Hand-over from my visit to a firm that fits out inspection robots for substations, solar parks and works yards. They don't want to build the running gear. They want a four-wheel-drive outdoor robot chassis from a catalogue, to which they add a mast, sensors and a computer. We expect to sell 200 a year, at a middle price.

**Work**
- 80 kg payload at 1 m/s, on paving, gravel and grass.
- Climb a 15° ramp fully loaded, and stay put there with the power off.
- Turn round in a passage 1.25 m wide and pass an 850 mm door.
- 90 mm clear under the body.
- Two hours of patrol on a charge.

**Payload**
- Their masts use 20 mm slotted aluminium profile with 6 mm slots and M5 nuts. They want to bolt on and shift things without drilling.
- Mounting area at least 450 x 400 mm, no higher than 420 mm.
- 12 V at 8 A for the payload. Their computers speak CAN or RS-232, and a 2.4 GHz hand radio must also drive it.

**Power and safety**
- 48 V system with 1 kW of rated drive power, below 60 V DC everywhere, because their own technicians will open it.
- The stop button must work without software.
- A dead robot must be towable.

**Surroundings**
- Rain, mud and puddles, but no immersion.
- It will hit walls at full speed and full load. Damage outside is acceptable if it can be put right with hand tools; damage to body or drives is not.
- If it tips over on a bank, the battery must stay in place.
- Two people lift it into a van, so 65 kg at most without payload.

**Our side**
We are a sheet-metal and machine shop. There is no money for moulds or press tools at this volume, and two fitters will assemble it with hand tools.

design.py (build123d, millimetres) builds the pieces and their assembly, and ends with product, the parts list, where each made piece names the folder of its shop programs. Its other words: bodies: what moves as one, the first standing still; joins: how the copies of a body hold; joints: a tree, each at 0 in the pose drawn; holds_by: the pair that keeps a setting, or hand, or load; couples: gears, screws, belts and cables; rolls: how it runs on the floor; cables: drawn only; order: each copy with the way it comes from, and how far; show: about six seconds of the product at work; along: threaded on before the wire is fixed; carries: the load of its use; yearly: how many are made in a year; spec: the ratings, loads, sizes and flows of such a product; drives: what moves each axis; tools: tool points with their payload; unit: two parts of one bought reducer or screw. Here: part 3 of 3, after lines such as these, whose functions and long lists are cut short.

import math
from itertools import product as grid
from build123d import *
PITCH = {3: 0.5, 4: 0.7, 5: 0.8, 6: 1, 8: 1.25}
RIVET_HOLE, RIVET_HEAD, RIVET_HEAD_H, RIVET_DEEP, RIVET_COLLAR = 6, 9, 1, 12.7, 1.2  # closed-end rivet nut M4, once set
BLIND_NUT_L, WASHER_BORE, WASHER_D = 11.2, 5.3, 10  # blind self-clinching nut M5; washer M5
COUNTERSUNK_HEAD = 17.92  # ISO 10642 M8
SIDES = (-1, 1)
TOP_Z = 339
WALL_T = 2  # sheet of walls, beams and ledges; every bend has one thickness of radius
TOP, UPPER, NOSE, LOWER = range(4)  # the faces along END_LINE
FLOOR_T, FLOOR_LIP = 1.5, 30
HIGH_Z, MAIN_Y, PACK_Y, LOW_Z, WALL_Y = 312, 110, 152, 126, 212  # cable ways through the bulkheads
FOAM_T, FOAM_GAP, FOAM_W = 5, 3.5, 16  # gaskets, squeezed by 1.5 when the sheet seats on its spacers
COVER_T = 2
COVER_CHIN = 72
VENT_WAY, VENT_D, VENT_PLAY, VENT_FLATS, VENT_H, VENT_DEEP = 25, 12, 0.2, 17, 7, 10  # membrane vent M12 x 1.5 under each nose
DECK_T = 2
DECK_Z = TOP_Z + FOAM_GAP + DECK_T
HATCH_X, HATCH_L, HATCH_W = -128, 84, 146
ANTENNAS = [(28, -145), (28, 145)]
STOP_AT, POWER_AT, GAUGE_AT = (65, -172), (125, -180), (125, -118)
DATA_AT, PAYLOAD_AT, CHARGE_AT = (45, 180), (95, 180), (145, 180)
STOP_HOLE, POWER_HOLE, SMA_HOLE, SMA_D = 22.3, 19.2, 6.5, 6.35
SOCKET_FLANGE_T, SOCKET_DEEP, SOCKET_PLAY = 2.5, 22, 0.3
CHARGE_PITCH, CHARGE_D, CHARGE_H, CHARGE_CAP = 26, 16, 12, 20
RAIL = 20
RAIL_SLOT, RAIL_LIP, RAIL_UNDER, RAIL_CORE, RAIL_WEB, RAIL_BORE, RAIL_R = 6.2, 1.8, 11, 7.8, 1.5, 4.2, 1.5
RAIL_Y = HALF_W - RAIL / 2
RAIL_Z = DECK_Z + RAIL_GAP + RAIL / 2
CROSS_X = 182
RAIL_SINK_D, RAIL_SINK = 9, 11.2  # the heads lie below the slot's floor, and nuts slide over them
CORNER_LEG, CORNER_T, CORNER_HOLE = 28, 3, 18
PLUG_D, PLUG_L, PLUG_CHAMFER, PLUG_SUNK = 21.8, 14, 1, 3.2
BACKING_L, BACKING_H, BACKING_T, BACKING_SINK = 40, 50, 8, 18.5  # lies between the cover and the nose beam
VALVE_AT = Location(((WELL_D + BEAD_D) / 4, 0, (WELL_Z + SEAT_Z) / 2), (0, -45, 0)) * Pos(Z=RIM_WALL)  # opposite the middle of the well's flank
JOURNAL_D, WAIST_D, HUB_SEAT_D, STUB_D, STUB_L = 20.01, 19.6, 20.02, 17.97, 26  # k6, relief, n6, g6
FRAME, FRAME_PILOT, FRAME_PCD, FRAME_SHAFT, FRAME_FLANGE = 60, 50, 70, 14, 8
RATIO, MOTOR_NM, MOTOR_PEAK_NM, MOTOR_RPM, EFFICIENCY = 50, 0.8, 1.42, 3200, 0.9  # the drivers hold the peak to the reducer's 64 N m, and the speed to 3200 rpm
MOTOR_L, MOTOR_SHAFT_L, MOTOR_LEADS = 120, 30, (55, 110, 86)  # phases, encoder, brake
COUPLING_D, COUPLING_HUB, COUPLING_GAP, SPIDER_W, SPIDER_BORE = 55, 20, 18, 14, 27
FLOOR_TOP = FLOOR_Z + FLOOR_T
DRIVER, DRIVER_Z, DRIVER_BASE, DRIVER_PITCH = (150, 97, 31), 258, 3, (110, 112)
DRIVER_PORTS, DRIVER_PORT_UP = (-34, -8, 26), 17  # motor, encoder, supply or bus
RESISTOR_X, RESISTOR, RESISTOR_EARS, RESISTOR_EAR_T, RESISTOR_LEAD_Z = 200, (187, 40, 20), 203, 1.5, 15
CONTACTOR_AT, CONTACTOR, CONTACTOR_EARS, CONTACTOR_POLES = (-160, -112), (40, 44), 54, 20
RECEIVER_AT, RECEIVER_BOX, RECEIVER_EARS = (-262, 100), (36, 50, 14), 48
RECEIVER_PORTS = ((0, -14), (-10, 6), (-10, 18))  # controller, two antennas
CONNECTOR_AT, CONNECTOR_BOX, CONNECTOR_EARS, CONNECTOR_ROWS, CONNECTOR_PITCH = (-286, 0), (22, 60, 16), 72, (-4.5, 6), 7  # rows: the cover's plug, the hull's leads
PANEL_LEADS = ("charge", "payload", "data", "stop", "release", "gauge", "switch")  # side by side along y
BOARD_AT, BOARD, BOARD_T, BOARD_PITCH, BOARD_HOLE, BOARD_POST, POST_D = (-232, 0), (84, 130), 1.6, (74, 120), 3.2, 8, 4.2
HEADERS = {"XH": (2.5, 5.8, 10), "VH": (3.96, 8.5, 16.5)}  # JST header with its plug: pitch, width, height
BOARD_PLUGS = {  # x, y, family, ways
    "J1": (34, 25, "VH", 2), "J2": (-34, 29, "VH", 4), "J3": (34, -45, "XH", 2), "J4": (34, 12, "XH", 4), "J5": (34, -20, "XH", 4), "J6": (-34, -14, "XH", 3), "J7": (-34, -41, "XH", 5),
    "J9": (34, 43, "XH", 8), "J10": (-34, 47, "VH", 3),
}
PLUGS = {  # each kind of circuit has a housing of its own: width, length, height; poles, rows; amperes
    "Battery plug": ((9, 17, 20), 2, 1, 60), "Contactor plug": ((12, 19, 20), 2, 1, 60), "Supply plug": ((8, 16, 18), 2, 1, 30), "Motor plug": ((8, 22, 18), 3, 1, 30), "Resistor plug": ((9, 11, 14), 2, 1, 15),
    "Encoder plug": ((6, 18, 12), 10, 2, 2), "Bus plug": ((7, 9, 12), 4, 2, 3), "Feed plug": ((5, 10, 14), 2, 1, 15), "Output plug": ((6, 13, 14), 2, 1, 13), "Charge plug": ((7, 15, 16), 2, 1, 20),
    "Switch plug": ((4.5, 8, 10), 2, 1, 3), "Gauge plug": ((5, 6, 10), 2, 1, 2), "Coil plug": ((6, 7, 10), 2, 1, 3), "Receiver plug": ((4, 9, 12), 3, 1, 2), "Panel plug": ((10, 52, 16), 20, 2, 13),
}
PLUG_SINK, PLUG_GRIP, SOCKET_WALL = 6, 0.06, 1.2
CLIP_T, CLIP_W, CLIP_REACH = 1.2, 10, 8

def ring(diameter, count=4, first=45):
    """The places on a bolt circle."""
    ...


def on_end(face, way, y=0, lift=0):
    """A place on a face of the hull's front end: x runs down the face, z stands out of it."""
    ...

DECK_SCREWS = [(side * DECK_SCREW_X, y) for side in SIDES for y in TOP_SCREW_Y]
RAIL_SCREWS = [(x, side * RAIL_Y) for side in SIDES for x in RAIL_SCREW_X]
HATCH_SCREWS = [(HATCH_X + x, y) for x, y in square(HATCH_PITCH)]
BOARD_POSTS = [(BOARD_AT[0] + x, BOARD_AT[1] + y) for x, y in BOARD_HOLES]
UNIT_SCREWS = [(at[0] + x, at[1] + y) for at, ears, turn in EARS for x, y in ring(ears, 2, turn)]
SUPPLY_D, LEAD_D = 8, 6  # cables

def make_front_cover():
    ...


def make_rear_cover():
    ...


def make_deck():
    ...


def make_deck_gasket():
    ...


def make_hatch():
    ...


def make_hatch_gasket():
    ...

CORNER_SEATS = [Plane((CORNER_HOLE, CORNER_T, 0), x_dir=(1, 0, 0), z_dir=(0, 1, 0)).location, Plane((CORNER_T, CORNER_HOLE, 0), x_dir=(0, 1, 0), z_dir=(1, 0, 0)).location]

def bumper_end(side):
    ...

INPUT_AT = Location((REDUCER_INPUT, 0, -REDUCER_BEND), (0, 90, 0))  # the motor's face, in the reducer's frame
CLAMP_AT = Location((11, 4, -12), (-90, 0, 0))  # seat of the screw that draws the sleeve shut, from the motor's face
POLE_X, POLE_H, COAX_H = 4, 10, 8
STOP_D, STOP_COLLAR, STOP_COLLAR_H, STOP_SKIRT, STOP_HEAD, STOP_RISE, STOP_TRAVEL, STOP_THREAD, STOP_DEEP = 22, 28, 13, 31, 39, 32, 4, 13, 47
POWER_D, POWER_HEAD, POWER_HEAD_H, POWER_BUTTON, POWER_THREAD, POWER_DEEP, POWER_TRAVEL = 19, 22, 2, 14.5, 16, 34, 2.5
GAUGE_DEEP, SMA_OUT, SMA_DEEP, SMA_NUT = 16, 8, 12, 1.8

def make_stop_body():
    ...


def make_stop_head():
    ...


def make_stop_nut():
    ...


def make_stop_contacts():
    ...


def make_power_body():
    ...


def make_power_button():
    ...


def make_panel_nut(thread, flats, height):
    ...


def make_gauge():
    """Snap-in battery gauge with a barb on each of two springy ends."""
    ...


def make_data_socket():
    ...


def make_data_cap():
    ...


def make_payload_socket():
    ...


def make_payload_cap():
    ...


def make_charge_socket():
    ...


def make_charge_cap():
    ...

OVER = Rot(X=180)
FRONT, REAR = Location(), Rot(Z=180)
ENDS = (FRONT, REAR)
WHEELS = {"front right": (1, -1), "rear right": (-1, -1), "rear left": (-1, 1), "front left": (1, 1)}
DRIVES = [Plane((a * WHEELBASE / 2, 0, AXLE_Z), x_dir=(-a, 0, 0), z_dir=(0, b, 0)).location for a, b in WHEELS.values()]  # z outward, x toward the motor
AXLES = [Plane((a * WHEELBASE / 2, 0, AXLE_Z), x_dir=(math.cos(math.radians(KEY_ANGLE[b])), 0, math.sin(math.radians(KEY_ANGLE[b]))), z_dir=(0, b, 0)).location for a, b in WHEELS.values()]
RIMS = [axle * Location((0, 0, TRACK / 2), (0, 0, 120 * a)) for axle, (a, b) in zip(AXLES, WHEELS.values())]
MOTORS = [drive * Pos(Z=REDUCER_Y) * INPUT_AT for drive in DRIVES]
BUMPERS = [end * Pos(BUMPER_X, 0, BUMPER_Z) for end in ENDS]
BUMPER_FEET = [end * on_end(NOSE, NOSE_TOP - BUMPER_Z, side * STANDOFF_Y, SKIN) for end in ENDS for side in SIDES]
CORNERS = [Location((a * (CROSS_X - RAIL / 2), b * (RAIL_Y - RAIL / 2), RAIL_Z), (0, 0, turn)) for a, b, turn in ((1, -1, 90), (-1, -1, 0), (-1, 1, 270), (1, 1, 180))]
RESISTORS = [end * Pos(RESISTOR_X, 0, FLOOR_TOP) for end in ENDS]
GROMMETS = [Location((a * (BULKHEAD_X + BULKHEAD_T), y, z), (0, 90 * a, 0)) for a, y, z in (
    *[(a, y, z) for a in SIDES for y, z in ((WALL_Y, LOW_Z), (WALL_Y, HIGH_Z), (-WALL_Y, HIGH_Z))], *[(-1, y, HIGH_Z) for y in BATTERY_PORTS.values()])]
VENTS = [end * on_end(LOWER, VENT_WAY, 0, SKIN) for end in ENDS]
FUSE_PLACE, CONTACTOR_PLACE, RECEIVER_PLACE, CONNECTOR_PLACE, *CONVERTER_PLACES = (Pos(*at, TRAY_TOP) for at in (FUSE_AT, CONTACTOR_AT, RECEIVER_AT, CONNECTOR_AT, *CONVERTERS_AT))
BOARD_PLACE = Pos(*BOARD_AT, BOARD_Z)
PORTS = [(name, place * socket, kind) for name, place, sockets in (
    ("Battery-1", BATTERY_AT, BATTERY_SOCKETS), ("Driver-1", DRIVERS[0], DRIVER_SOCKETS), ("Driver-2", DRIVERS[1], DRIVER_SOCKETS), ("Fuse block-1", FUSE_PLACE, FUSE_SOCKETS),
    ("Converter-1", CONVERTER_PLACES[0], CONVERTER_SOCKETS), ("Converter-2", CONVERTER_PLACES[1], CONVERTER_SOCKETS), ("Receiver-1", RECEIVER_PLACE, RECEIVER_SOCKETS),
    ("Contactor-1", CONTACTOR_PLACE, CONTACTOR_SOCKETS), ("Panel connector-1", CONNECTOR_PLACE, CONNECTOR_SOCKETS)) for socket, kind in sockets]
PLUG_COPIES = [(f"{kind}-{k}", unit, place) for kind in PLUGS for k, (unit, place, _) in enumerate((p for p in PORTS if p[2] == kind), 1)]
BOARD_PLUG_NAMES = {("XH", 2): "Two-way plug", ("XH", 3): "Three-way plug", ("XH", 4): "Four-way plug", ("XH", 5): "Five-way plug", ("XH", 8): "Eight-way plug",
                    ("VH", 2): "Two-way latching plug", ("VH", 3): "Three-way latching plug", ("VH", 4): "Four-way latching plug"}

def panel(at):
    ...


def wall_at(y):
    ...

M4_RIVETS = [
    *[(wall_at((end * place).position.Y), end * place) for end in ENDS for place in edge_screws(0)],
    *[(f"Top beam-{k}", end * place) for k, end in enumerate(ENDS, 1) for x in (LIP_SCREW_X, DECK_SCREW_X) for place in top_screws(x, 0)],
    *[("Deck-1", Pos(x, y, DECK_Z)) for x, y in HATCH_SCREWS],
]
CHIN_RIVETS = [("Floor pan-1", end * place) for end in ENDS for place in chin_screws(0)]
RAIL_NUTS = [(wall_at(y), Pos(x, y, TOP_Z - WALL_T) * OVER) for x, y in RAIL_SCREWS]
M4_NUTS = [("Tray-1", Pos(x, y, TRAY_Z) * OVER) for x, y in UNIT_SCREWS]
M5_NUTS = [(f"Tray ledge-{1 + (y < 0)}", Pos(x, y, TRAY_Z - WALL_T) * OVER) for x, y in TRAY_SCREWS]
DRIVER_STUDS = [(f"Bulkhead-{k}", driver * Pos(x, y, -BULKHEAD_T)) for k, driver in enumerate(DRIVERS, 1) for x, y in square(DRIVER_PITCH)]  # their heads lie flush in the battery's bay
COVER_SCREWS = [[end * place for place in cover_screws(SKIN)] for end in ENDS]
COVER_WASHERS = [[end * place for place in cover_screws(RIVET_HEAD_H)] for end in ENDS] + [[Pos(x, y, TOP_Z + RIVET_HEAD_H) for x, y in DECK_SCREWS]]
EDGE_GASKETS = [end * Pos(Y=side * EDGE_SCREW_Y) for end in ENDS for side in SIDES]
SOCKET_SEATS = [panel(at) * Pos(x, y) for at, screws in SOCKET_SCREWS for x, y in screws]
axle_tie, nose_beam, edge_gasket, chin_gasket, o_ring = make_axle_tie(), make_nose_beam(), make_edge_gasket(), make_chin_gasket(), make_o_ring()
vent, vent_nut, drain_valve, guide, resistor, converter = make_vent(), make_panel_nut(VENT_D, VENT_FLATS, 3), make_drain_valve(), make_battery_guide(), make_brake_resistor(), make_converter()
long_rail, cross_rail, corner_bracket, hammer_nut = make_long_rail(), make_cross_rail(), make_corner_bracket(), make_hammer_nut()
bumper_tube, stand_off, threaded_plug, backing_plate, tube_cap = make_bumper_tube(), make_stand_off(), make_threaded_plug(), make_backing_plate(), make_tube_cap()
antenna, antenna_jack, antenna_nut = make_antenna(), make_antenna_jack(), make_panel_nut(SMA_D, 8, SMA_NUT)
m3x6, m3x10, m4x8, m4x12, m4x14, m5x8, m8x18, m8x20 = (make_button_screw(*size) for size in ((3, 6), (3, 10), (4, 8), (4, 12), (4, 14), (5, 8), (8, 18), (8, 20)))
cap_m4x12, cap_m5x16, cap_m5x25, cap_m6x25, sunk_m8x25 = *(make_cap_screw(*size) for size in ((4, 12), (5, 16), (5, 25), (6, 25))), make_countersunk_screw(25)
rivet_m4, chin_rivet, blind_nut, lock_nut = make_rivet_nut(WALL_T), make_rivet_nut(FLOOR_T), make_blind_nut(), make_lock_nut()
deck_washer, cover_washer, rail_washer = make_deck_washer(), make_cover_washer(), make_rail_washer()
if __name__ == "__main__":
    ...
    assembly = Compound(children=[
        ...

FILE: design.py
        *[end * on_end(LOWER, COVER_CHIN - FOAM_W / 2) * chin_gasket for end in ENDS],  # Chin gasket
        *[place * cover_washer for places in COVER_WASHERS for place in places],  # Cover washer
        FRONT * make_front_cover(),  # Front cover-1
        REAR * make_rear_cover(),  # Rear cover-1
        *[place * m4x14 for places in COVER_SCREWS for place in places],  # Cover screw
        *[place * vent for place in VENTS],  # Vent
        *[place * Pos(Z=-COVER_T) * OVER * vent_nut for place in VENTS],  # Vent nut
        *[place * bumper_tube for place in BUMPERS],  # Bumper tube
        *[place * Rot(Y=-90) * Rot(X=90) * stand_off for place in BUMPER_FEET],  # Stand-off
        *[place * Pos(Z=PLUG_SUNK) * threaded_plug for place in BUMPER_FEET],  # Threaded plug
        *[place * bumper_end(side).location * tube_cap for place in BUMPERS for side in SIDES],  # Tube cap
        *[place * Pos(Z=PLUG_SUNK / 2) * o_ring for place in BUMPER_FEET],  # Bumper seal
        *[place * Pos(Z=-COVER_T) * OVER * backing_plate for place in BUMPER_FEET],  # Backing plate
        *[place * Pos(Z=(BACKING_SINK - COUNTERSUNK_HEAD) / 2 - COVER_T - BACKING_T) * OVER * sunk_m8x25 for place in BUMPER_FEET],  # Bumper bolt
        panel(STOP_AT) * make_stop_body(),  # Stop button body-1
        panel(STOP_AT) * make_stop_head(),  # Stop button head-1
        panel(STOP_AT) * Pos(Z=-COVER_T) * make_stop_nut(),  # Stop button nut-1
        panel(STOP_AT) * make_stop_contacts(),  # Stop button contacts-1
        panel(POWER_AT) * make_power_body(),  # Power switch body-1
        panel(POWER_AT) * make_power_button(),  # Power switch button-1
        panel(POWER_AT) * Pos(Z=-COVER_T) * OVER * make_panel_nut(POWER_D, POWER_HEAD, 3),  # Power switch nut-1
        panel(GAUGE_AT) * make_gauge(),  # Battery gauge-1
        panel(DATA_AT) * make_data_socket(),  # Data socket-1
        panel(DATA_AT) * make_data_cap(),  # Data cap-1
        panel(PAYLOAD_AT) * make_payload_socket(),  # Payload socket-1
        panel(PAYLOAD_AT) * make_payload_cap(),  # Payload cap-1
        panel(CHARGE_AT) * make_charge_socket(),  # Charge socket-1
        panel(CHARGE_AT) * make_charge_cap(),  # Charge cap-1
        *[seat * Pos(Z=SOCKET_FLANGE_T) * m3x10 for seat in SOCKET_SEATS],  # Socket screw
        *[seat * Pos(Z=-COVER_T) * OVER * lock_nut for seat in SOCKET_SEATS],  # Socket nut
        *[panel(at) * antenna_jack for at in ANTENNAS],  # Antenna jack
        *[panel(at) * antenna_nut for at in ANTENNAS],  # Antenna nut
        *[panel(at) * antenna for at in ANTENNAS],  # Antenna
        Pos(Z=TOP_Z) * make_deck_gasket(),  # Deck gasket-1
        *[Pos(x, y, TOP_Z) * deck_washer for x, y in RAIL_SCREWS],  # Deck washer
        Pos(Z=DECK_Z - DECK_T) * make_deck(),  # Deck-1
        *[Pos(x, y, DECK_Z) * m4x14 for x, y in DECK_SCREWS],  # Cover screw
        Pos(HATCH_X, 0, DECK_Z) * make_hatch_gasket(),  # Hatch gasket-1
        Pos(HATCH_X, 0, DECK_Z + RIVET_HEAD_H) * make_hatch(),  # Hatch-1
        *[Pos(x, y, DECK_Z + RIVET_HEAD_H + DECK_T) * m4x12 for x, y in HATCH_SCREWS],  # Hatch screw
        *[Pos(x, y, DECK_Z) * rail_washer for x, y in RAIL_SCREWS],  # Rail washer
        *[Pos(0, side * RAIL_Y, RAIL_Z) * long_rail for side in SIDES],  # Long rail
        *[Pos(x, y, RAIL_Z + RAIL / 2 - RAIL_SINK) * cap_m5x25 for x, y in RAIL_SCREWS],  # Rail screw
        *[Location((side * CROSS_X, 0, RAIL_Z), (0, 0, 90)) * cross_rail for side in SIDES],  # Cross rail
        *[place * corner_bracket for place in CORNERS],  # Corner bracket
        *[place * seat * m5x8 for place in CORNERS for seat in CORNER_SEATS],  # Corner screw
        *[place * seat * Pos(Z=-CORNER_T - RAIL_LIP) * hammer_nut for place in CORNERS for seat in CORNER_SEATS],  # Hammer nut
    ])


# ================================================================ harness
def xyz(vector):
    return [round(v, 3) for v in vector]


def cable(d, finish, *corners):
    """A cable through corners, each rounded to a little over three diameters."""
    points = [Vector(c) for c in corners]
    through = [(points[0], points[1] - points[0])]
    for a, b, c in zip(points, points[1:], points[2:]):
        before, after = (b - a).normalized(), (c - b).normalized()
        half, radius = math.radians(before.get_angle(after)) / 2, 3.15 * d
        back = radius * math.tan(half)
        through += [(b - before * back, before), (b + (after - before).normalized() * (radius / math.cos(half) - radius), before + after), (b + after * back, after)]
    through.append((points[-1], points[-1] - points[-2]))
    through = [step for step, following in zip(through, through[1:]) if (step[0] - following[0]).length > 1] + through[-1:]
    return {"d": d, "finish": finish, "through": [["frame", xyz(point), xyz(way.normalized())] for point, way in through]}


def port(unit, number, aside=0):
    """The top of a unit's plug."""
    place, kind = [(place, kind) for name, place, kind in PORTS if name == unit][number]
    return (place * Pos(0, aside, PLUGS[kind][0][2] - PLUG_SINK)).position


def header(name, aside=0):
    x, y, family, _ = BOARD_PLUGS[name]
    return (BOARD_PLACE * Pos(x, y + aside, BOARD_T + HEADERS[family][2])).position


def pole(lead):
    """A lead's place along the panel connector."""
    return (PANEL_LEADS.index(lead) - (len(PANEL_LEADS) - 1) / 2) * CONNECTOR_PITCH


def clamp(lead):
    """Where a lead of the hull leaves the panel connector."""
    return (CONNECTOR_PLACE * Pos(CONNECTOR_ROWS[1], pole(lead), CONNECTOR_BOX[2])).position


def behind(at, deep, more=18, aside=0):
    """The back of a panel part, and a corner further in."""
    return [(panel(at) * Pos(0, aside, -depth)).position for depth in (deep, deep + more)]


def over(point, z):
    return Vector(point.X, point.Y, z)


def arch(start, stop, z, *by):
    """Up from one plug, across at that height by way of corners (x, y), and down into another."""
    return [start, over(start, z), *[(x, y, z) for x, y in by], over(stop, z), stop]


def outlet(k, lead):
    return (MOTORS[k] * Pos(-FRAME / 2 - 8, 0, MOTOR_LEADS[lead])).position


def motor_lead(k, lead, out):
    """From a motor, out toward the wall and up into its driver."""
    (a, b), start = list(WHEELS.values())[k], outlet(k, lead)
    stop = port("Driver-1" if a > 0 else "Driver-2", lead + (0 if a * b > 0 else 3))
    return [start, (start.X, b * out, start.Z), (stop.X, b * out, stop.Z), stop]


def brake_lead(k, aside, z, *by):
    """From the board over the tray, and down beside the wall into a motor; the front pair passes both bulkheads."""
    (a, b), start, stop = list(WHEELS.values())[k], header("J9", aside), outlet(k, 2)
    way = [(x, b * (WALL_Y + 3), HIGH_Z) for x in (-110, stop.X)] if a > 0 else [(stop.X + 2, b * BRAKE_Y, z)]
    return [start, over(start, z), *[(x, y, z) for x, y in by], *way, (stop.X, b * BRAKE_Y, stop.Z), stop]


def resistor_lead(k):
    start, stop = port(f"Driver-{k + 1}", 6), (RESISTORS[k] * Pos(-RESISTOR[0] / 2, 0, RESISTOR_LEAD_Z)).position
    return [start, over(start, stop.Z), stop]


def pack_lead(start, number, z):
    """Up from the tray, through the bulkhead and down into the battery."""
    stop = port("Battery-1", number)
    return [start, over(start, z), (-115, stop.Y, HIGH_Z), over(stop, HIGH_Z), stop]


def cover_lead(lead, start, z, *by):
    """From the back of a panel part, across the nose with its slack, and down into the panel plug."""
    stop = port("Panel connector-1", 0, pole(lead))
    return [*start, *by, over(stop, z), stop]


POLES = [(CONTACTOR_PLACE * Pos(POLE_X, side * CONTACTOR_POLES / 2, CONTACTOR[1] + POLE_H)).position for side in SIDES]
COAX = [(RECEIVER_PLACE * Pos(x, y, RECEIVER_BOX[2] + COAX_H)).position for x, y in RECEIVER_PORTS[1:]]
DIP_Z, SUPPLY_Z, SUPPLY_X, BRAKE_Y = FLOOR_TOP + CLIP_T + SUPPLY_D / 2, DRIVER_Z + DRIVER_PORTS[2], port("Fuse block-1", 2).X, 168

# Supply rails; 48 V is safe to touch, so the hull needs no earth and carries no current
#   48 V pack (15 cells, 54.8 V full), 15 Ah, 40 A, 80 A peak: battery -> 2 x 6 mm2 -> 40 A main fuse in the fuse block. The power switch closes the pack's main MOSFETs; the charge socket goes to its fused charge port.
#   48 V drives, 26 A rated, 46 A for 3 s: fuse block -> contactor (precharged) -> two 20 A fuses -> 2 x 4 mm2 -> front and rear driver.
#   12 V control, 3 A: 3 A fuse -> Converter-1 -> board J1, for logic and coil (1.1 A fuse) and for the brakes (4 A fuse). The board makes 5 V for the receiver and 3.3 V for itself.
#   12 V payload, 10 A: 5 A fuse -> Converter-2, which feeds only the payload socket and cuts off on a short. 48 V gauge: 1 A fuse.
# Loads and inputs
#   Each motor (6.5 A, 11.5 A peak): one channel of the driver at its end, by a 3 x 1.5 mm2 lead. Each encoder: the same channel, by a screened lead. Each brake (12 V, 0.6 A): J9, by a lead of its own.
#   Drivers: CAN and the safe torque off line from J4 (rear) and J5 (front). Contactor coil: J3. Receiver: J6, with a coaxial lead to each antenna. Data socket: RS-232 and CAN from J7.
#   Braking: above 56 V each driver's chopper, fed by the bus itself, loads its resistor with up to 460 W, also with the pack full or the contactor open. Down 15 degrees with 80 kg each takes 120 W.
# Stop button (J2), with no firmware in either path
#   One NC contact feeds the contactor's coil, both safe torque off lines and the coil of the brake relay; the other carries the brakes' current. Either one alone closes the brakes.
# Brake release, for towing
#   The dropped brake relay joins the brakes to J10 and two pins of the data socket. 12 V there, by the towing lead from the payload socket or from any battery, lifts all four while the lead's button is held, with the robot stopped, off or flat;
#   the controller senses it and will not drive.
# All leads of the rear cover but the coaxial pair end in the panel plug, and all have slack to draw the cover 120 off the hull. What passes the battery runs along the walls, so the pack lifts out.
CABLES = [
    cable(9, "red rubber", port("Battery-1", 0), over(port("Battery-1", 0), HIGH_Z), (port("Fuse block-1", 1).X, -MAIN_Y, HIGH_Z), over(port("Fuse block-1", 1), HIGH_Z), port("Fuse block-1", 1)),
    cable(5.5, "red rubber", *arch(port("Fuse block-1", 0, -4), POLES[1], 290)),
    cable(5.5, "red rubber", *arch(port("Fuse block-1", 0, 4), POLES[0], 300)),
    cable(SUPPLY_D, "orange rubber", port("Fuse block-1", 2), over(port("Fuse block-1", 2), SUPPLY_Z), (SUPPLY_X, -116, SUPPLY_Z), port("Driver-2", 2) + Vector(0, -26, 0), port("Driver-2", 2)),
    cable(SUPPLY_D, "orange rubber", port("Fuse block-1", 5), over(port("Fuse block-1", 5), SUPPLY_Z), (SUPPLY_X, 150, SUPPLY_Z), (-94, WALL_Y, SUPPLY_Z), (-94, WALL_Y, LOW_Z), (-48, WALL_Y, LOW_Z), (-14, WALL_Y, DIP_Z),
          (14, WALL_Y, DIP_Z), (48, WALL_Y, LOW_Z), (94, WALL_Y, LOW_Z), (94, WALL_Y, SUPPLY_Z), port("Driver-1", 2) + Vector(0, 30, 0), port("Driver-1", 2)),

    *[cable(7, "orange rubber", *motor_lead(k, 0, 130)) for k in range(4)],
    *[cable(5, "green rubber", *motor_lead(k, 1, 148)) for k in range(4)],
    cable(4, "white rubber", *brake_lead(0, -2.5, 278, (-156, -146))),
    cable(4, "white rubber", *brake_lead(1, -7.5, 252, (-180, 2), (-186, -132))),
    cable(4, "white rubber", *brake_lead(2, 2.5, 264, (-165, 70), (-165, 165))),
    cable(4, "white rubber", *brake_lead(3, 7.5, 280)),
    *[cable(5, "white rubber", *resistor_lead(k)) for k in range(2)],
    cable(5, "red rubber", *arch(port("Fuse block-1", 4), port("Converter-1", 0), 272)),
    cable(5, "red rubber", *arch(port("Fuse block-1", 6), port("Converter-2", 0), 272)),
    cable(5, "red rubber", *arch(port("Converter-1", 1), header("J1"), 274, (-242, 46))),
    cable(4, "yellow rubber", *arch(port("Contactor-1", 0), header("J3"), 286)),
    cable(4.5, "grey rubber", port("Driver-2", 5), port("Driver-2", 5) + Vector(0, 20, 0), (-108, 104, 300), (-112, 12, 300), over(header("J4"), 300), header("J4")),
    cable(4.5, "grey rubber", port("Driver-1", 5), port("Driver-1", 5) + Vector(0, -25, 0), (96, 3 - WALL_Y, HIGH_Z), (-100, 3 - WALL_Y, HIGH_Z), (-215, -130, 312), over(header("J5"), 312), header("J5")),
    cable(3.5, "grey rubber", *arch(port("Receiver-1", 0), header("J6"), 258, (-246, 40))),
    # from the panel connector into the hull
    cable(LEAD_D, "red rubber", *pack_lead(clamp("charge"), 1, 284)),
    cable(LEAD_D, "blue rubber", *arch(clamp("payload"), port("Converter-2", 1), 270, (-244, -30))),
    cable(4.5, "black rubber", *arch(clamp("data"), header("J7"), 272, (-272, -24))),
    cable(4.5, "yellow rubber", *arch(clamp("stop"), header("J2"), 260)),
    cable(4, "white rubber", *arch(clamp("release"), header("J10"), 254, (-258, 26))),
    cable(3, "grey rubber", *arch(clamp("gauge"), port("Fuse block-1", 3), 282, (-262, 22))),
    cable(4, "grey rubber", *pack_lead(clamp("switch"), 2, 296)),
    # on the rear cover
    cable(LEAD_D, "red rubber", *cover_lead("charge", behind(CHARGE_AT, SOCKET_DEEP, 24), 304, (-338, -112, 230), (-344, 4, 254))),
    cable(LEAD_D, "blue rubber", *cover_lead("payload", behind(PAYLOAD_AT, SOCKET_DEEP, 34), 290, (-312, -70, 238), (-338, -16, 262))),
    cable(4.5, "black rubber", *cover_lead("data", behind(DATA_AT, SOCKET_DEEP, 20, -3), 290, (-278, -88, 294), (-318, -86, 274))),
    cable(4, "white rubber", *cover_lead("release", behind(DATA_AT, SOCKET_DEEP, 28, 3), 300, (-262, -100, 306), (-288, -40, 290))),
    cable(4.5, "yellow rubber", *cover_lead("stop", behind(STOP_AT, STOP_DEEP, 16), 276, (-272, 150, 226), (-326, 34, 250))),
    cable(3, "grey rubber", *cover_lead("gauge", behind(GAUGE_AT, GAUGE_DEEP, 24), 284, (-348, 82, 220), (-348, -2, 244))),
    cable(4, "grey rubber", *cover_lead("switch", behind(POWER_AT, POWER_DEEP, 22), 300, (-318, 138, 244), (-342, 12, 232))),
    cable(2.5, "black rubber", *behind(ANTENNAS[0], SMA_DEEP, 14), (-262, 30, 308), (-280, 30, 308), over(COAX[1], 303), COAX[1]),
    cable(2.5, "black rubber", *behind(ANTENNAS[1], SMA_DEEP, 32), (-264, -130, 274), over(COAX[0], 280), COAX[0]),
]


# ================================================================ order of assembly
X, Y, Z = Vector(1, 0, 0), Vector(0, 1, 0), Vector(0, 0, 1)


def copies(name, count, first=1):
    return [f"{name}-{k}" for k in range(first, first + count)]


def share(name, each, k):
    """The copies of a piece that belong to the k-th of several like units."""
    return copies(name, each, (k - 1) * each + 1)


def put(names, way=None, travel=40):
    return {"put": [names] if isinstance(names, str) else names, **({"from": xyz(way), "travel": travel} if way is not None else {})}


def lead_in(names, *moves):
    """A step whose way in has corners; the moves run from its place outward."""
    return {**put(names), "path": [xyz(move) for move in moves]}


def group(name, *steps):
    return {"group": name, "steps": list(steps)}


def out_of(place):
    return Plane(place).z_dir


def driven_in(names, places, travel, then=()):
    """Steps for fasteners and plugs, one for each direction that they come from."""
    steps = {}
    for name, place in zip(names, places):
        steps.setdefault(tuple(v + 0.0 for v in xyz(out_of(place))), []).append(name)
    return [lead_in(some, Vector(way) * travel, *then) if then else put(some, way, travel) for way, some in steps.items()]


PRESSED = [(f"{name}-{k}", sheet, place, way) for name, items, way in (
    ("Clinch nut M4", M4_NUTS, 1), ("Clinch nut M5", M5_NUTS, 1), ("Rail nut", RAIL_NUTS, 1), ("Driver stud", DRIVER_STUDS, -1), ("Strap stud", [("Floor pan-1", FRONT)] * 4, -1),
    ("Resistor stud", [("Floor pan-1", FRONT)] * 4, -1), ("Clip stud", [("Floor pan-1", FRONT)], -1), ("Board post", [("Tray-1", FRONT)] * len(BOARD_POSTS), -1)) for k, (sheet, place) in enumerate(items, 1)]
RIVETED = [(f"{name}-{k}", sheet, place) for name, items in (("Rivet nut M4", M4_RIVETS), ("Chin rivet nut", CHIN_RIVETS)) for k, (sheet, place) in enumerate(items, 1)]


def riveted(*sheets):
    """Rivet nuts are set from outside, after coating."""
    return driven_in(*zip(*[(name, place) for name, sheet, place in RIVETED if sheet in sheets]), 20)


def with_inserts(sheet):
    """A sheet with its clinch nuts and studs pressed in."""
    mine = [item for item in PRESSED if item[1] == sheet]
    return [put(sheet), *driven_in([item[0] for item in mine], [item[2] if item[3] > 0 else item[2] * OVER for item in mine], 20)]


def fitted(sheet, way, travel):
    return [group(sheet.lower(), *with_inserts(sheet)), put("@" + sheet.lower(), way, travel)]


def hull_side(k, out, plates):
    """A wall gets its axle plates and its ledge while it lies flat."""
    inside = [put([f"Axle plate-{n}" for n in plates], -out, 40), *fitted(f"Tray ledge-{k}", -out, 40)]
    return [group(f"side {k}", *with_inserts(f"Side wall-{k}"), *inside), put(f"@side {k}", out, 70)]


def bearing_unit(k):
    """Built on the bench with its coupling hub, and pushed through the wall from outside."""
    out, axle = out_of(DRIVES[k - 1]), Plane(AXLES[k - 1])
    outer, inner, keys = share("Bearing outer ring", 2, k), share("Bearing inner ring", 2, k), share("Axle key", 2, k)
    return [
        group(f"bearing unit {k}", put(f"Bearing housing-{k}"), put(f"Lip seal-{k}", out, 15), put([outer[1], inner[1]], -out, 65), put(f"Axle-{k}", out, 100), put(f"Outer spacer-{k}", -out, 80), put(f"Inner spacer-{k}", -out, 80),
              put([outer[0], inner[0]], -out, 50), put(f"Bore circlip-{k}", -out, 40), put(f"Shaft circlip-{k}", -out, 40), put(keys, axle.x_dir, 10), put(f"Housing gasket-{k}", -out, 55),
              put(f"Axle coupling hub-{k}", -out, 35), put(share("Set screw", 2, k)[0], -axle.y_dir, 25)),
        put(f"@bearing unit {k}", out, 70),
    ]


def drive_unit(k):
    """Built on the bench, brought in over the nose beam and pushed onto the housing's spigot; its four screws go in from outside."""
    out, inward, axle = out_of(DRIVES[k - 1]), out_of(MOTORS[k - 1]), Plane(AXLES[k - 1])
    return [
        group(f"drive {k}", put([f"Reducer {part}-{k}" for part in ("case", "output", "input")]), put([f"Motor case-{k}", f"Motor rotor-{k}"], inward, 40), put(share("Motor screw", 4, k), inward, 155),
              put(f"Clamp screw-{k}", out_of(MOTORS[k - 1] * CLAMP_AT), 45), put(f"Reducer key-{k}", axle.x_dir, 10), put(f"Bell housing-{k}", out, 45), put(share("Reducer screw", 4, k), out, 100), put(f"Reducer coupling hub-{k}", out, 85),
              put(share("Set screw", 2, k)[1], -axle.y_dir, 30), put(f"Spider-{k}", out, 60)),
        lead_in(f"@drive {k}", out * -58, inward * -10, Z * 110, inward * -360), put(share("Housing screw", 4, k), out, 75),
    ]


def wheel(k):
    out = out_of(DRIVES[k - 1])
    return [
        put(f"Hub-{k}", out, 35), put(f"Hub cap-{k}", out, 15), put(f"Hub screw-{k}", out, 25),
        group(f"wheel {k}", put(f"Rim-{k}"), put(f"Valve-{k}", -out_of(RIMS[k - 1] * VALVE_AT), 30), put(f"Tyre-{k}", out, 125)),  # the beads are levered over the flange by way of the well
        put(f"@wheel {k}", out, 90), put(share("Wheel bolt", 3, k), out, 70),
    ]


def cover(k, name, *fittings, then=()):
    out, screws, chin = X * (3 - 2 * k), COVER_SCREWS[k - 1], out_of(VENTS[k - 1])
    return [
        group(f"bumper {k}", put(f"Bumper tube-{k}"), put(share("Stand-off", 2, k), -out, 20), put(share("Threaded plug", 2, k), -out, 25),
              *driven_in(share("Tube cap", 2, k), [BUMPERS[k - 1] * bumper_end(side).location for side in SIDES], 18)),
        group(f"cover {k}", put(name), put(f"Vent-{k}", chin, 15), put(f"Vent nut-{k}", -chin, 15), *fittings,
              put(share("Backing plate", 2, k), -out, 20), put(share("Bumper seal", 2, k), out, 20), put(f"@bumper {k}", out, 20), put(share("Bumper bolt", 2, k), -out, 30)),
        put(share("Edge gasket", 2, k), out, 140), put(f"Chin gasket-{k}", out - Z, 20), *driven_in(share("Cover washer", len(screws), k), screws, 8), *then,
        put(f"@cover {k}", out, 220), *driven_in(share("Cover screw", len(screws), k), screws, 16),
    ]


def plugged(*units, then=()):
    return driven_in(*zip(*[(name, place) for name, unit, place in PLUG_COPIES if unit in units]), 12, then)


OUTSIDE = out_of(panel(STOP_AT))
BOARD_PLUG_COPIES = [copy for kind, name in BOARD_PLUG_NAMES.items() for copy in copies(name, sum(plug[2:] == kind for plug in BOARD_PLUGS.values()))]
PANEL_STEPS = [
    put(["Stop button body-1", "Stop button head-1"], OUTSIDE, 25), put("Stop button nut-1", -OUTSIDE, 20), put("Stop button contacts-1", -OUTSIDE, 20),
    put(["Power switch body-1", "Power switch button-1"], OUTSIDE, 40), put("Power switch nut-1", -OUTSIDE, 40), put("Battery gauge-1", OUTSIDE, 25),
    put(["Data socket-1", "Payload socket-1", "Charge socket-1"], OUTSIDE, 30), put(copies("Socket screw", 10), OUTSIDE, 30), put(copies("Socket nut", 10), -OUTSIDE, 30),
    put(["Data cap-1", "Payload cap-1", "Charge cap-1"], OUTSIDE, 25),
    put(copies("Antenna jack", 2), -OUTSIDE, 15), put(copies("Antenna nut", 2), OUTSIDE, 15), put(copies("Antenna", 2), OUTSIDE, 15),
]
CORNER_PLACES = [place * seat for place in CORNERS for seat in CORNER_SEATS]
DECK_FIRST = 2 * len(COVER_SCREWS[0]) + 1
# Screws that turn or shake (hub, wheel, housing, bumper, reducer, motor, set and unit screws) go in with medium thread locker. The butt joints of the foam are closed with silicone.
# The rear cover is wired to the panel plug on the bench; that plug and the two coaxial leads are joined while the cover stands 120 off the hull.
ORDER = [
    *with_inserts("Floor pan-1"), *fitted("Bulkhead-1", Z, 20), *fitted("Bulkhead-2", Z, 20), put(copies("Axle tie", 2), Z, 30), *hull_side(1, Y, (3, 4)),
    put(copies("Top beam", 2) + copies("Nose beam", 2), -Y, 40), *hull_side(2, -Y, (1, 2)), *riveted("Floor pan-1", *copies("Side wall", 2), *copies("Top beam", 2)),
    *driven_in(copies("Grommet", len(GROMMETS)), GROMMETS, 20), put(copies("Drain valve", 2), -Z, 10),
    *[step for k in range(1, 5) for step in bearing_unit(k) + drive_unit(k)],
    *[lead_in(f"Brake resistor-{k}", Z * 130, out * 300) for k, out in ((1, X), (2, -X))], put(copies("Resistor nut", 4), Z, 240),
    *[step for k, out in ((1, X), (2, -X)) for step in (lead_in(f"Driver-{k}", out * 20, Z * 200), lead_in(share("Driver nut", 4, k), out * 45, Z * 200), *plugged(f"Driver-{k}", then=(out * 30, Z * 170)))],
    put(copies("Battery pad", 2), Z, 260), put(share("Battery guide", 2, 1), -X, 20), put(share("Battery guide", 2, 2), X, 20), put("Supply clip-1", Z, 20), put("Clip nut-1", Z, 15),
    put("Battery-1", Z, 260), put(copies("Battery pad", 2, 3), Z, 100), put(copies("Battery strap", 2), Z, 260), put(copies("Strap nut", 4), Z, 15),
    group("board", put("Controller board-1"), put(BOARD_PLUG_COPIES, Z, 15)),
    group("electronics", *with_inserts("Tray-1"), put(["Fuse block-1", "Contactor-1", *copies("Converter", 2), "Receiver-1", "Panel connector-1"], Z, 20), put(copies("Unit screw", len(UNIT_SCREWS)), Z, 60),
          put("@board", Z, 20), put(copies("Board screw", len(BOARD_POSTS)), Z, 20), *plugged(*copies("Converter", 2), "Receiver-1", "Contactor-1")),
    lead_in("@electronics", Z * 8, X * -320), put(copies("Tray screw", 4), Z, 20), *plugged("Battery-1", "Fuse block-1", then=(Z * 120,)),
    put("Deck gasket-1", Z, 10), put(copies("Deck washer", 8) + copies("Cover washer", len(DECK_SCREWS), DECK_FIRST), Z, 10),
    *cover(1, "Front cover-1"), *cover(2, "Rear cover-1", *PANEL_STEPS, then=plugged("Panel connector-1")),
    *[step for k in range(1, 5) for step in wheel(k)],
    group("deck", put("Deck-1"), *riveted("Deck-1")), put("@deck", Z, 20), put(copies("Cover screw", len(DECK_SCREWS), DECK_FIRST), Z, 16), put(copies("Rail washer", 8), Z, 10),
    group("rail frame", put(copies("Long rail", 2)), put(["Hammer nut-2", "Hammer nut-7"], X, 120), put(["Hammer nut-3", "Hammer nut-6"], -X, 120),
          group("front cross rail", put("Cross rail-2"), put("Hammer nut-1", -Y, 30), put("Hammer nut-8", Y, 30)), put("@front cross rail", Z, 25),
          group("rear cross rail", put("Cross rail-1"), put("Hammer nut-4", -Y, 30), put("Hammer nut-5", Y, 30)), put("@rear cross rail", Z, 25),
          put(copies("Corner bracket", 4), Z, 25), *[lead_in(f"Corner screw-{k}", out_of(place) * 24, Z * 30) for k, place in enumerate(CORNER_PLACES, 1)]),
    put("@rail frame", Z, 20), put(copies("Rail screw", 8), Z, 35),
    put("Hatch gasket-1", Z, 25), put("Hatch-1", Z, 25), put(copies("Hatch screw", 4), Z, 14),
]

JOINS = [
    *[[name, sheet, "press"] for name, sheet, _, _ in PRESSED],  # self-clinching: the sheet flows into an undercut of the shank; drawn size for size
    *[[name, sheet, "stake"] for name, sheet, _ in RIVETED],
    # MIG: floor seams and tab slots tight, the rest in stitches; top beams butted and ground flush
    *[[wall, other, "weld"] for wall in copies("Side wall", 2) for other in ("Floor pan-1", *copies("Bulkhead", 2), *copies("Axle tie", 2), *copies("Top beam", 2), *copies("Nose beam", 2))],
    *[[across, "Floor pan-1", "weld"] for across in copies("Bulkhead", 2) + copies("Axle tie", 2)],
    *[[f"Axle plate-{k}", other, "weld"] for k, (a, b) in enumerate(WHEELS.values(), 1) for other in (f"Side wall-{1 + (b < 0)}", f"Axle tie-{1 + (a < 0)}")],
    *[[f"Tray ledge-{k}", f"Side wall-{k}", "weld"] for k in (1, 2)],
    *[join for k in range(1, 5) for join in (
        [f"Stand-off-{k}", f"Bumper tube-{(k + 1) // 2}", "weld"], [f"Threaded plug-{k}", f"Stand-off-{k}", "weld"],  # TIG
        [f"Tube cap-{k}", f"Bumper tube-{(k + 1) // 2}", "press"], [f"Lip seal-{k}", f"Bearing housing-{k}", "press"], [f"Hub-{k}", f"Axle-{k}", "press"],
        *[[name, f"Axle-{k}", "press"] for name in share("Bearing inner ring", 2, k)],  # the outer rings slide in, between shoulder and circlip
        [f"Bore circlip-{k}", f"Bearing housing-{k}", "snap"], [f"Shaft circlip-{k}", f"Axle-{k}", "snap"],
        [f"Tyre-{k}", f"Rim-{k}", "press"], [f"Valve-{k}", f"Rim-{k}", "snap"], [f"Reducer input-{k}", f"Motor rotor-{k}", "clamp"])],
    *[[f"Grommet-{k}", f"Bulkhead-{1 + (place.position.X < 0)}", "snap"] for k, place in enumerate(GROMMETS, 1)],
    *[[name, "Floor pan-1", "snap"] for name in copies("Drain valve", 2)],
    *[[f"Battery pad-{k}", on, "glue"] for k, on in enumerate(("Floor pan-1", "Floor pan-1", *copies("Battery strap", 2)), 1)],  # pads and gaskets are self-adhesive
    *[[name, f"Bulkhead-{k}", "glue"] for k in (1, 2) for name in share("Battery guide", 2, k)],  # acrylic tape
    *[[name, "Deck-1", "glue"] for name in copies("Rail washer", 8)],  # bedded in sealant
    *[[f"Edge gasket-{k}", wall_at(place.position.Y), "glue"] for k, place in enumerate(EDGE_GASKETS, 1)], *[[name, "Floor pan-1", "glue"] for name in copies("Chin gasket", 2)],
    *[["Deck gasket-1", name, "glue"] for name in copies("Side wall", 2) + copies("Top beam", 2)], ["Hatch gasket-1", "Deck-1", "glue"],
    *[[name, unit, "press"] for name, unit, _ in PLUG_COPIES],  # they latch; the latches are left out
    *[[name, "Controller board-1", "solder"] for name in BOARD_PLUG_COPIES],  # only the header is soldered, and its plug pulls out; drawn as one
    ["Battery gauge-1", "Rear cover-1", "snap"], ["Data cap-1", "Data socket-1", "press"], ["Payload cap-1", "Payload socket-1", "press"],
]


# ================================================================ product
def made(folder, material, finish, **more):
    return {"folder": folder, "material": material, "finish": finish, **more}


def bought(name, material, finish, grams, *threads, **more):
    return {"bought": name, "material": material, "finish": finish, "grams": grams, **({"threads": list(threads)} if threads else {}), **more}


def thread(male, d, pitch, start, stop, place=Location()):
    return {"male": male, "d": d, "pitch": pitch, "from": xyz((place * Pos(Z=start)).position), "to": xyz((place * Pos(Z=stop)).position)}


def set_screw_hole(bore, side):
    return thread(False, 5, PITCH[5], bore / 2, COUPLING_D / 2, Location((0, 0, COUPLING_HUB / 2), (-90 * side, 0, 0)))


DC01, S235, SHEET_ALU, BLACK, YELLOW, DARK = "steel DC01", "mild steel S235", "aluminium 5052-H32", "black paint", "#f7c815 paint", "#4a4c52 paint"
MOTOR = "brushless servo motor, 60 mm frame, 48 V 250 W, 3000 rpm rated, 3500 rpm maximum, 0.8 N m, with 1.3 N m spring brake (12 V 7 W, on a lead of its own) and 2500-line encoder"
REDUCER = "right-angle planetary reducer, 60 mm frame, 50:1, 40 N m rated, 64 N m peak, input up to 3500 rpm"
COUPLING = "jaw coupling size 24 compact, 55 x 58, 75 N m with 64 Shore D spider, 7075 hubs, bores 14 and 18 with keyways"
# Each panel part comes with a thin gasket under its flange or collar; it is drawn as part of the flange
STOP = "low emergency stop button with metal collar, hole 22, mushroom 39, twist release, 2 NC 6 A, IP65"
POWER = "latching stainless push button with rear plug, hole 19, 5 A, IP65"
DATA = "flanged data and brake release socket 17 mm, 7 pins, 5 A, IP67, with rubber cap"
PAYLOAD = "flanged power socket 20 mm, 2 pins, 20 A, IP67, with rubber cap"
CHARGE = "flanged charge socket GX16, 2 pins, 10 A, with panel gasket and screw cap"
TAPE = "self-adhesive soft EPDM foam tape 16 x 5"
VENT = "membrane breather vent M12 x 1.5, IP67, with O-ring and lock nut"
JACK = "SMA bulkhead jack with nut, IP67"

product = {
    "name": "Four-wheel-drive outdoor inspection robot base",
    "yearly": 200,
    "pieces": {
        "Floor pan": made("floor_pan", DC01, BLACK),
        "Side wall": made("side_wall", S235, BLACK),
        "Nose beam": made("nose_beam", S235, BLACK),
        "Bulkhead": made("bulkhead", DC01, BLACK),
        "Top beam": made("top_beam", S235, BLACK),
        "Axle plate": made("axle_plate", S235, BLACK),
        "Axle tie": made("axle_tie", DC01, BLACK),
        "Tray ledge": made("tray_ledge", S235, BLACK),
        "Front cover": made("front_cover", SHEET_ALU, YELLOW),
        "Rear cover": made("rear_cover", SHEET_ALU, YELLOW),
        "Backing plate": made("backing_plate", "aluminium 6061-T6", "aluminium"),
        "Deck": made("deck", SHEET_ALU, DARK),
        "Hatch": made("hatch", SHEET_ALU, DARK),
        "Deck gasket": made("deck_gasket", "foam", "black foam"),
        "Hatch gasket": made("hatch_gasket", "foam", "black foam"),
        "Long rail": made("long_rail", "aluminium 6063-T6", "aluminium"),
        "Cross rail": made("cross_rail", "aluminium 6063-T6", "aluminium"),
        "Bumper tube": made("bumper_tube", S235, BLACK),
        "Stand-off": made("stand_off", S235, BLACK),
        "Threaded plug": made("threaded_plug", S235, BLACK),
        "Bearing housing": made("bearing_housing", "aluminium 6061-T6", "aluminium"),
        "Housing gasket": made("housing_gasket", "rubber NBR", "black rubber"),
        "Outer spacer": made("outer_spacer", "aluminium 6061-T6", "aluminium"),
        "Inner spacer": made("inner_spacer", "stainless steel 303", "stainless steel"),
        "Axle": made("axle", "steel C45", "blackened steel"),
        "Hub": made("hub", "steel C45", "zinc steel"),
        "Hub cap": made("hub_cap", "steel C45", "zinc steel"),
        "Rim": made("rim", "aluminium A356", "aluminium"),
        "Bell housing": made("bell_housing", "aluminium 6061-T6", "aluminium"),
        "Battery strap": made("battery_strap", DC01, "zinc steel"),
        "Battery pad": made("battery_pad", "foam", "black foam"),
        "Battery guide": made("battery_guide", "ABS", "white plastic"),
        "Tray": made("tray", SHEET_ALU, "aluminium"),
        "Controller board": made("controller_board", "FR4", "green plastic"),
        "Tyre": bought("tubeless pneumatic tyre 13 x 5.00-6, snow and mud tread, 2 ply, 130 kg", "rubber", "black rubber", 1600),
        "Valve": bought("snap-in tyre valve TR412 with cap", "rubber", "black rubber", 7),
        "Motor case": bought(MOTOR, "aluminium", "black paint", 1000),
        "Motor rotor": bought(MOTOR, "steel", "bright steel", 300),
        "Reducer case": bought(REDUCER, "aluminium", "aluminium", 1100, *[thread(False, 5, PITCH[5], 0, -FRAME_FLANGE - 2, face * Pos(x, y)) for face in (Location(), INPUT_AT) for x, y in ring(FRAME_PCD)]),
        "Reducer output": bought(REDUCER, "steel", "bright steel", 250),
        "Reducer input": bought(REDUCER, "steel", "bright steel", 100, thread(False, 4, PITCH[4], -4.8, -15, CLAMP_AT)),
        "Reducer coupling hub": bought(COUPLING, "aluminium 7075-T6", "aluminium", 130, set_screw_hole(FRAME_SHAFT, -1)),
        "Axle coupling hub": bought(COUPLING, "aluminium 7075-T6", "aluminium", 125, set_screw_hole(round(STUB_D), 1)),
        "Spider": bought(COUPLING, "TPU", "green plastic", 17),
        "Bearing inner ring": {"bought": "BEARING 6004"},
        "Bearing outer ring": {"bought": "BEARING 6004"},
        "Lip seal": bought("rotary shaft seal 25 x 40 x 7, type AS, nbr", "rubber", "black rubber", 11.8),
        "Bore circlip": bought("bore circlip DIN 472 42 x 1.75, groove 44.5 x 1.85", "spring steel", "blackened spring steel", 5.4),
        "Shaft circlip": bought("shaft circlip DIN 471 20 x 1.2, groove 19 x 1.3", "spring steel", "blackened spring steel", 1.3),
        "Axle key": bought("parallel key DIN6885 A 6 x 6 x 20, steel C45", "steel C45", "bright steel", 5.3),
        "Reducer key": bought("parallel key DIN6885 A 5 x 5 x 25, steel C45", "steel C45", "bright steel", 4.7),
        "Battery": bought("LiFePO4 battery pack 48 V 15 Ah, 40 A, 80 A peak, with protection board, thermistor, fused charge port, switch input and carrying handle", "ABS", "blue plastic", 6500),
        "Driver": bought("dual-channel servo driver 48 V, 2 x 15 A, 30 A peak, CAN, with safe torque off input and a bus-powered brake chopper, 56 V 10 A", "aluminium", "black paint", 420),
        "Brake resistor": bought("aluminium-cased braking resistor 6.8 ohm 150 W, 215 x 40 x 20, with thermal switch", "aluminium", "aluminium", 270),
        "Fuse block": bought("fuse block 58 V with negative bus: 40 A main, 2 x 20 A, 5 A, 3 A and 1 A blade fuses", "PBT-GF30", "black plastic", 170),
        "Contactor": bought("DC contactor 48 V 60 A, 12 V 3 W coil, with precharge circuit", "PBT-GF30", "grey plastic", 150),
        "Converter": bought("DC converter 48 V to 12 V, 10 A, potted, with current limit and short-circuit cut-off", "aluminium", "aluminium", 220),
        "Receiver": bought("radio receiver 2.4 GHz, 10 channels, 5 V, S.BUS, two antenna ports", "ABS", "black plastic", 25),
        "Panel connector": bought("pluggable feed-through terminal block, 20 poles, 60 V 13 A", "PA6", "green plastic", 30),
        **{kind: bought(f"keyed latching {kind.lower()} {width:g} x {length:g}, {poles} poles, 60 V {amperes} A", "PA6", "yellow plastic" if amperes > 13 else "green plastic", round(width * length * height / 600, 1))
           for kind, ((width, length, height), poles, _, amperes) in PLUGS.items()},
        **{name: bought(f"JST {family} header with plug, {ways} ways, {3 if family == 'XH' else 10} A", "PA6", "white plastic", ways * (0.25 if family == "XH" else 0.7)) for (family, ways), name in BOARD_PLUG_NAMES.items()},
        "Stop button body": bought(STOP, "zinc", "chrome", 30, thread(True, STOP_D, 1.5, -STOP_THREAD, -0.5)),
        "Stop button head": bought(STOP, "PA6", "red plastic", 14),
        "Stop button nut": bought(STOP, "PA6", "grey plastic", 4, thread(False, STOP_D, 1.5, -6, 0)),
        "Stop button contacts": bought(STOP, "PA6", "grey plastic", 28),
        "Power switch body": bought(POWER, "stainless steel 304", "stainless steel", 21.6, thread(True, POWER_D, 1, 0, -POWER_THREAD)),
        "Power switch button": bought(POWER, "stainless steel 304", "stainless steel", 3.6),
        "Power switch nut": bought(POWER, "brass", "nickel", 4.2, thread(False, POWER_D, 1, 0, 3)),
        "Battery gauge": bought("snap-in battery gauge 48 V, IP65, with panel gasket", "PC", "light grey plastic", 8),
        "Data socket": bought(DATA, "zinc", "chrome", 28),
        "Data cap": bought(DATA, "rubber", "black rubber", 3),
        "Payload socket": bought(PAYLOAD, "zinc", "chrome", 45),
        "Payload cap": bought(PAYLOAD, "silicone", "#2a9df4 rubber", 4),
        "Charge socket": bought(CHARGE, "zinc", "chrome", 30, thread(True, CHARGE_D, 1, SOCKET_FLANGE_T + 1, CHARGE_H)),
        "Charge cap": bought(CHARGE, "zinc", "chrome", 10, thread(False, CHARGE_D, 1, CHARGE_H - 7, CHARGE_H)),
        "Antenna jack": bought(JACK, "brass", "brass", 3, thread(True, SMA_D, 0.706, -COVER_T, SMA_OUT)),
        "Antenna nut": bought(JACK, "brass", "nickel", 0.4, thread(False, SMA_D, 0.706, 0, SMA_NUT)),
        "Antenna": bought("hinged whip antenna 2.4 GHz, 3 dBi, SMA", "ABS", "black plastic", 9, thread(False, SMA_D, 0.706, SMA_NUT + 0.2, SMA_OUT)),
        "Corner bracket": bought("die-cast corner bracket 2028 for profile 20", "aluminium A380", "aluminium", 12),
        "Hammer nut": bought("hammer nut for profile 20, slot 6, M5, steel", "mild steel", "zinc steel", 1, thread(False, 5, PITCH[5], 1.3, -3.1)),
        "Tube cap": bought("ribbed end plug for round tube 25 x 1.5", "polyethylene", "black plastic", 2.9),
        "Edge gasket": bought(TAPE, "foam", "black foam", 3.8),
        "Chin gasket": bought(TAPE, "foam", "black foam", 4.9),
        "Vent": bought(VENT, "PA6", "black plastic", 2, thread(True, VENT_D, 1.5, 0, -VENT_DEEP)),
        "Vent nut": bought(VENT, "PA6", "black plastic", 0.5, thread(False, VENT_D, 1.5, 0, 3)),
        "Drain valve": bought("one-way drain grommet for an 8 mm hole, 1.5 mm panel, EPDM", "rubber", "black rubber", 0.4, flexible=True),
        "Bumper seal": {"bought": "ORING 8x4"},
        **{name: bought("closed-end blind rivet nut M4, flat head with a seal under it, sheet 0.5-3, steel", "zinc steel", "zinc steel", 2, thread(False, 4, PITCH[4], -sheet - RIVET_COLLAR, 2 - RIVET_DEEP), set=True)
           for name, sheet in (("Rivet nut M4", WALL_T), ("Chin rivet nut", FLOOR_T))},
        "Rail nut": bought("blind self-clinching nut M5, steel", "zinc steel", "zinc steel", 1.9, thread(False, 5, PITCH[5], -0.9, BLIND_NUT_L - 3)),
        "Grommet": bought("rubber grommet for a 20 mm hole, 20 x 15, 1.5 mm panel", "rubber", "black rubber", 1.9, flexible=True),  # it rides on its cable: the plug goes through the bare hole, and the grommet is folded in after it
        "Supply clip": bought("nylon P-clip 8 mm, 10 wide, M4, black", "PA6", "black plastic", 0.75, flexible=True),
        "Cover washer": bought("thick washer M4, 4.3 x 9 x 2.5, stainless", "stainless steel 304", "stainless steel", 1),
        "Deck washer": bought("thick washer M5, 5.3 x 10 x 3.5, stainless", "stainless steel 304", "stainless steel", 1.6),
        "Rail washer": bought("thick washer DIN 7349 M5, 5.3 x 15 x 2, stainless", "stainless steel 304", "stainless steel", 2.4),
        # the O-ring under the head of a sealing screw is not drawn
        "Housing screw": bought("sealing socket cap screw M6x25, with an O-ring under its head, class 8.8", "steel, class 8.8", "zinc steel", 8.3, thread(True, 6, PITCH[6], 0, -25)),
        "Socket screw": bought("sealing button head screw M3x10, with an O-ring under its head, A2", "stainless steel 304", "stainless steel", 0.7, thread(True, 3, PITCH[3], 0, -10)),
        **{name: bought(f"serrated hexagon flange nut DIN 6923 M{d}, class 8, zinc plated", "steel, class 8", "zinc steel", grams, thread(False, d, PITCH[d], 0, d))
           for name, d, grams in (("Strap nut", 5, 2.1), ("Clip nut", 4, 1.2), ("Driver nut", 4, 1.2), ("Resistor nut", 4, 1.2))},
        **{name: {"bought": size} for name, size in (
           ("Clinch nut M4", "CLINCH M4"), ("Clinch nut M5", "CLINCH M5"), ("Driver stud", "STUD M4x12"), ("Resistor stud", "STUD M4x10"), ("Strap stud", "STUD M5x12"), ("Clip stud", "STUD M4x10"),
           ("Board post", "STANDOFF M3x8"), ("Reducer screw", "ISO4762 M5x16"), ("Motor screw", "ISO4762 M5x16"), ("Clamp screw", "ISO4762 M4x12"), ("Set screw", "ISO4026 M5x12"),
           ("Unit screw", "ISO7380 M4x8"), ("Tray screw", "ISO7380 M5x8"), ("Board screw", "ISO7380 M3x6"), ("Socket nut", "ISO10511 M3"))},
        "Bumper bolt": {"bought": "ISO10642 M8x25", "finish": "zinc steel"},
        **{name: {"bought": size, "finish": "stainless steel"} for name, size in (("Wheel bolt", "ISO7380 M8x18"), ("Cover screw", "ISO7380 M4x14"), ("Corner screw", "ISO7380 M5x8"), ("Rail screw", "ISO4762 M5x25"))},
        **{name: {"bought": size, "finish": "blackened steel"} for name, size in (("Hub screw", "ISO7380 M8x20"), ("Hatch screw", "ISO7380 M4x12"))},
    },
    "bodies": {
        "frame": ["Floor pan-1"],
        **{f"{name} wheel": [*[f"{piece}-{k}" for piece in ("Tyre", "Rim", "Valve", "Hub", "Hub cap", "Hub screw", "Axle", "Inner spacer", "Shaft circlip",
                                                           "Axle coupling hub", "Spider", "Reducer coupling hub", "Reducer key", "Reducer output")],
                             *share("Wheel bolt", 3, k), *share("Bearing inner ring", 2, k), *share("Axle key", 2, k), *share("Set screw", 2, k)] for k, name in enumerate(WHEELS, 1)},
        **{f"{name} rotor": [f"Motor rotor-{k}", f"Reducer input-{k}", f"Clamp screw-{k}"] for k, name in enumerate(WHEELS, 1)},
        "stop head": ["Stop button head-1"],
        "power button": ["Power switch button-1"],
    },
    "joins": JOINS,
    "joints": [
        *[{"name": name, "type": "hinge", "on": "frame", "moves": f"{name} wheel", "at": xyz(place.position), "axis": [0, 1, 0]} for name, place in zip(WHEELS, RIMS)],
        *[{"name": f"{name} motor", "type": "hinge", "on": "frame", "moves": f"{name} rotor", "at": xyz(place.position), "axis": xyz(out_of(place))} for name, place in zip(WHEELS, MOTORS)],
        # both buttons latch inside; the twist that frees the stop is left out
        *[{"name": name, "type": "slide", "on": "frame", "moves": body, "at": xyz(panel(at).position), "axis": xyz(-OUTSIDE), "range": [0, travel], "holds_by": pair}
          for name, body, at, travel, pair in (("stop", "stop head", STOP_AT, STOP_TRAVEL, ["Stop button head-1", "Stop button body-1"]), ("power", "power button", POWER_AT, POWER_TRAVEL, ["Power switch button-1", "Power switch body-1"]))],
    ],
    "couples": [{"follows": f"{name} motor", "drive": name, "ratio": RATIO * b, "between": [f"Reducer input-{k}", f"Reducer output-{k}"], "unit": True} for k, (name, (a, b)) in enumerate(WHEELS.items(), 1)],
    "drives": [{"joint": name, "by": [f"Motor case-{k}", f"Motor rotor-{k}"], "rated": round(MOTOR_NM * RATIO * EFFICIENCY, 1), "peak": round(MOTOR_PEAK_NM * RATIO * EFFICIENCY), "speed": MOTOR_RPM * 6 / RATIO, "brake": True}
               for k, name in enumerate(WHEELS, 1)],
    "rolls": {"along": [1, 0, 0], "wheels": [[name, f"Tyre-{k}"] for k, name in enumerate(WHEELS, 1)]},
    "tools": [{"on": "Long rail-1", "at": [0, 0, RAIL_Z + RAIL / 2], "payload_kg": 80}],
    "carries": [{"on": copies("Long rail", 2), "newtons": 785}],
    "cables": CABLES,
    "order": ORDER,
    "show": [
        {"move": {"power": POWER_TRAVEL}, "seconds": 0.4},
        {"move": {"roll": 1000}, "seconds": 2.6},
        {"move": {"roll": 0}, "seconds": 2.6},
        {"move": {"stop": STOP_TRAVEL}, "seconds": 0.4},
    ],
    "spec": {"size": [923, 734, 422], "grams": 55000, "volts": 48, "watts": 1000},
}
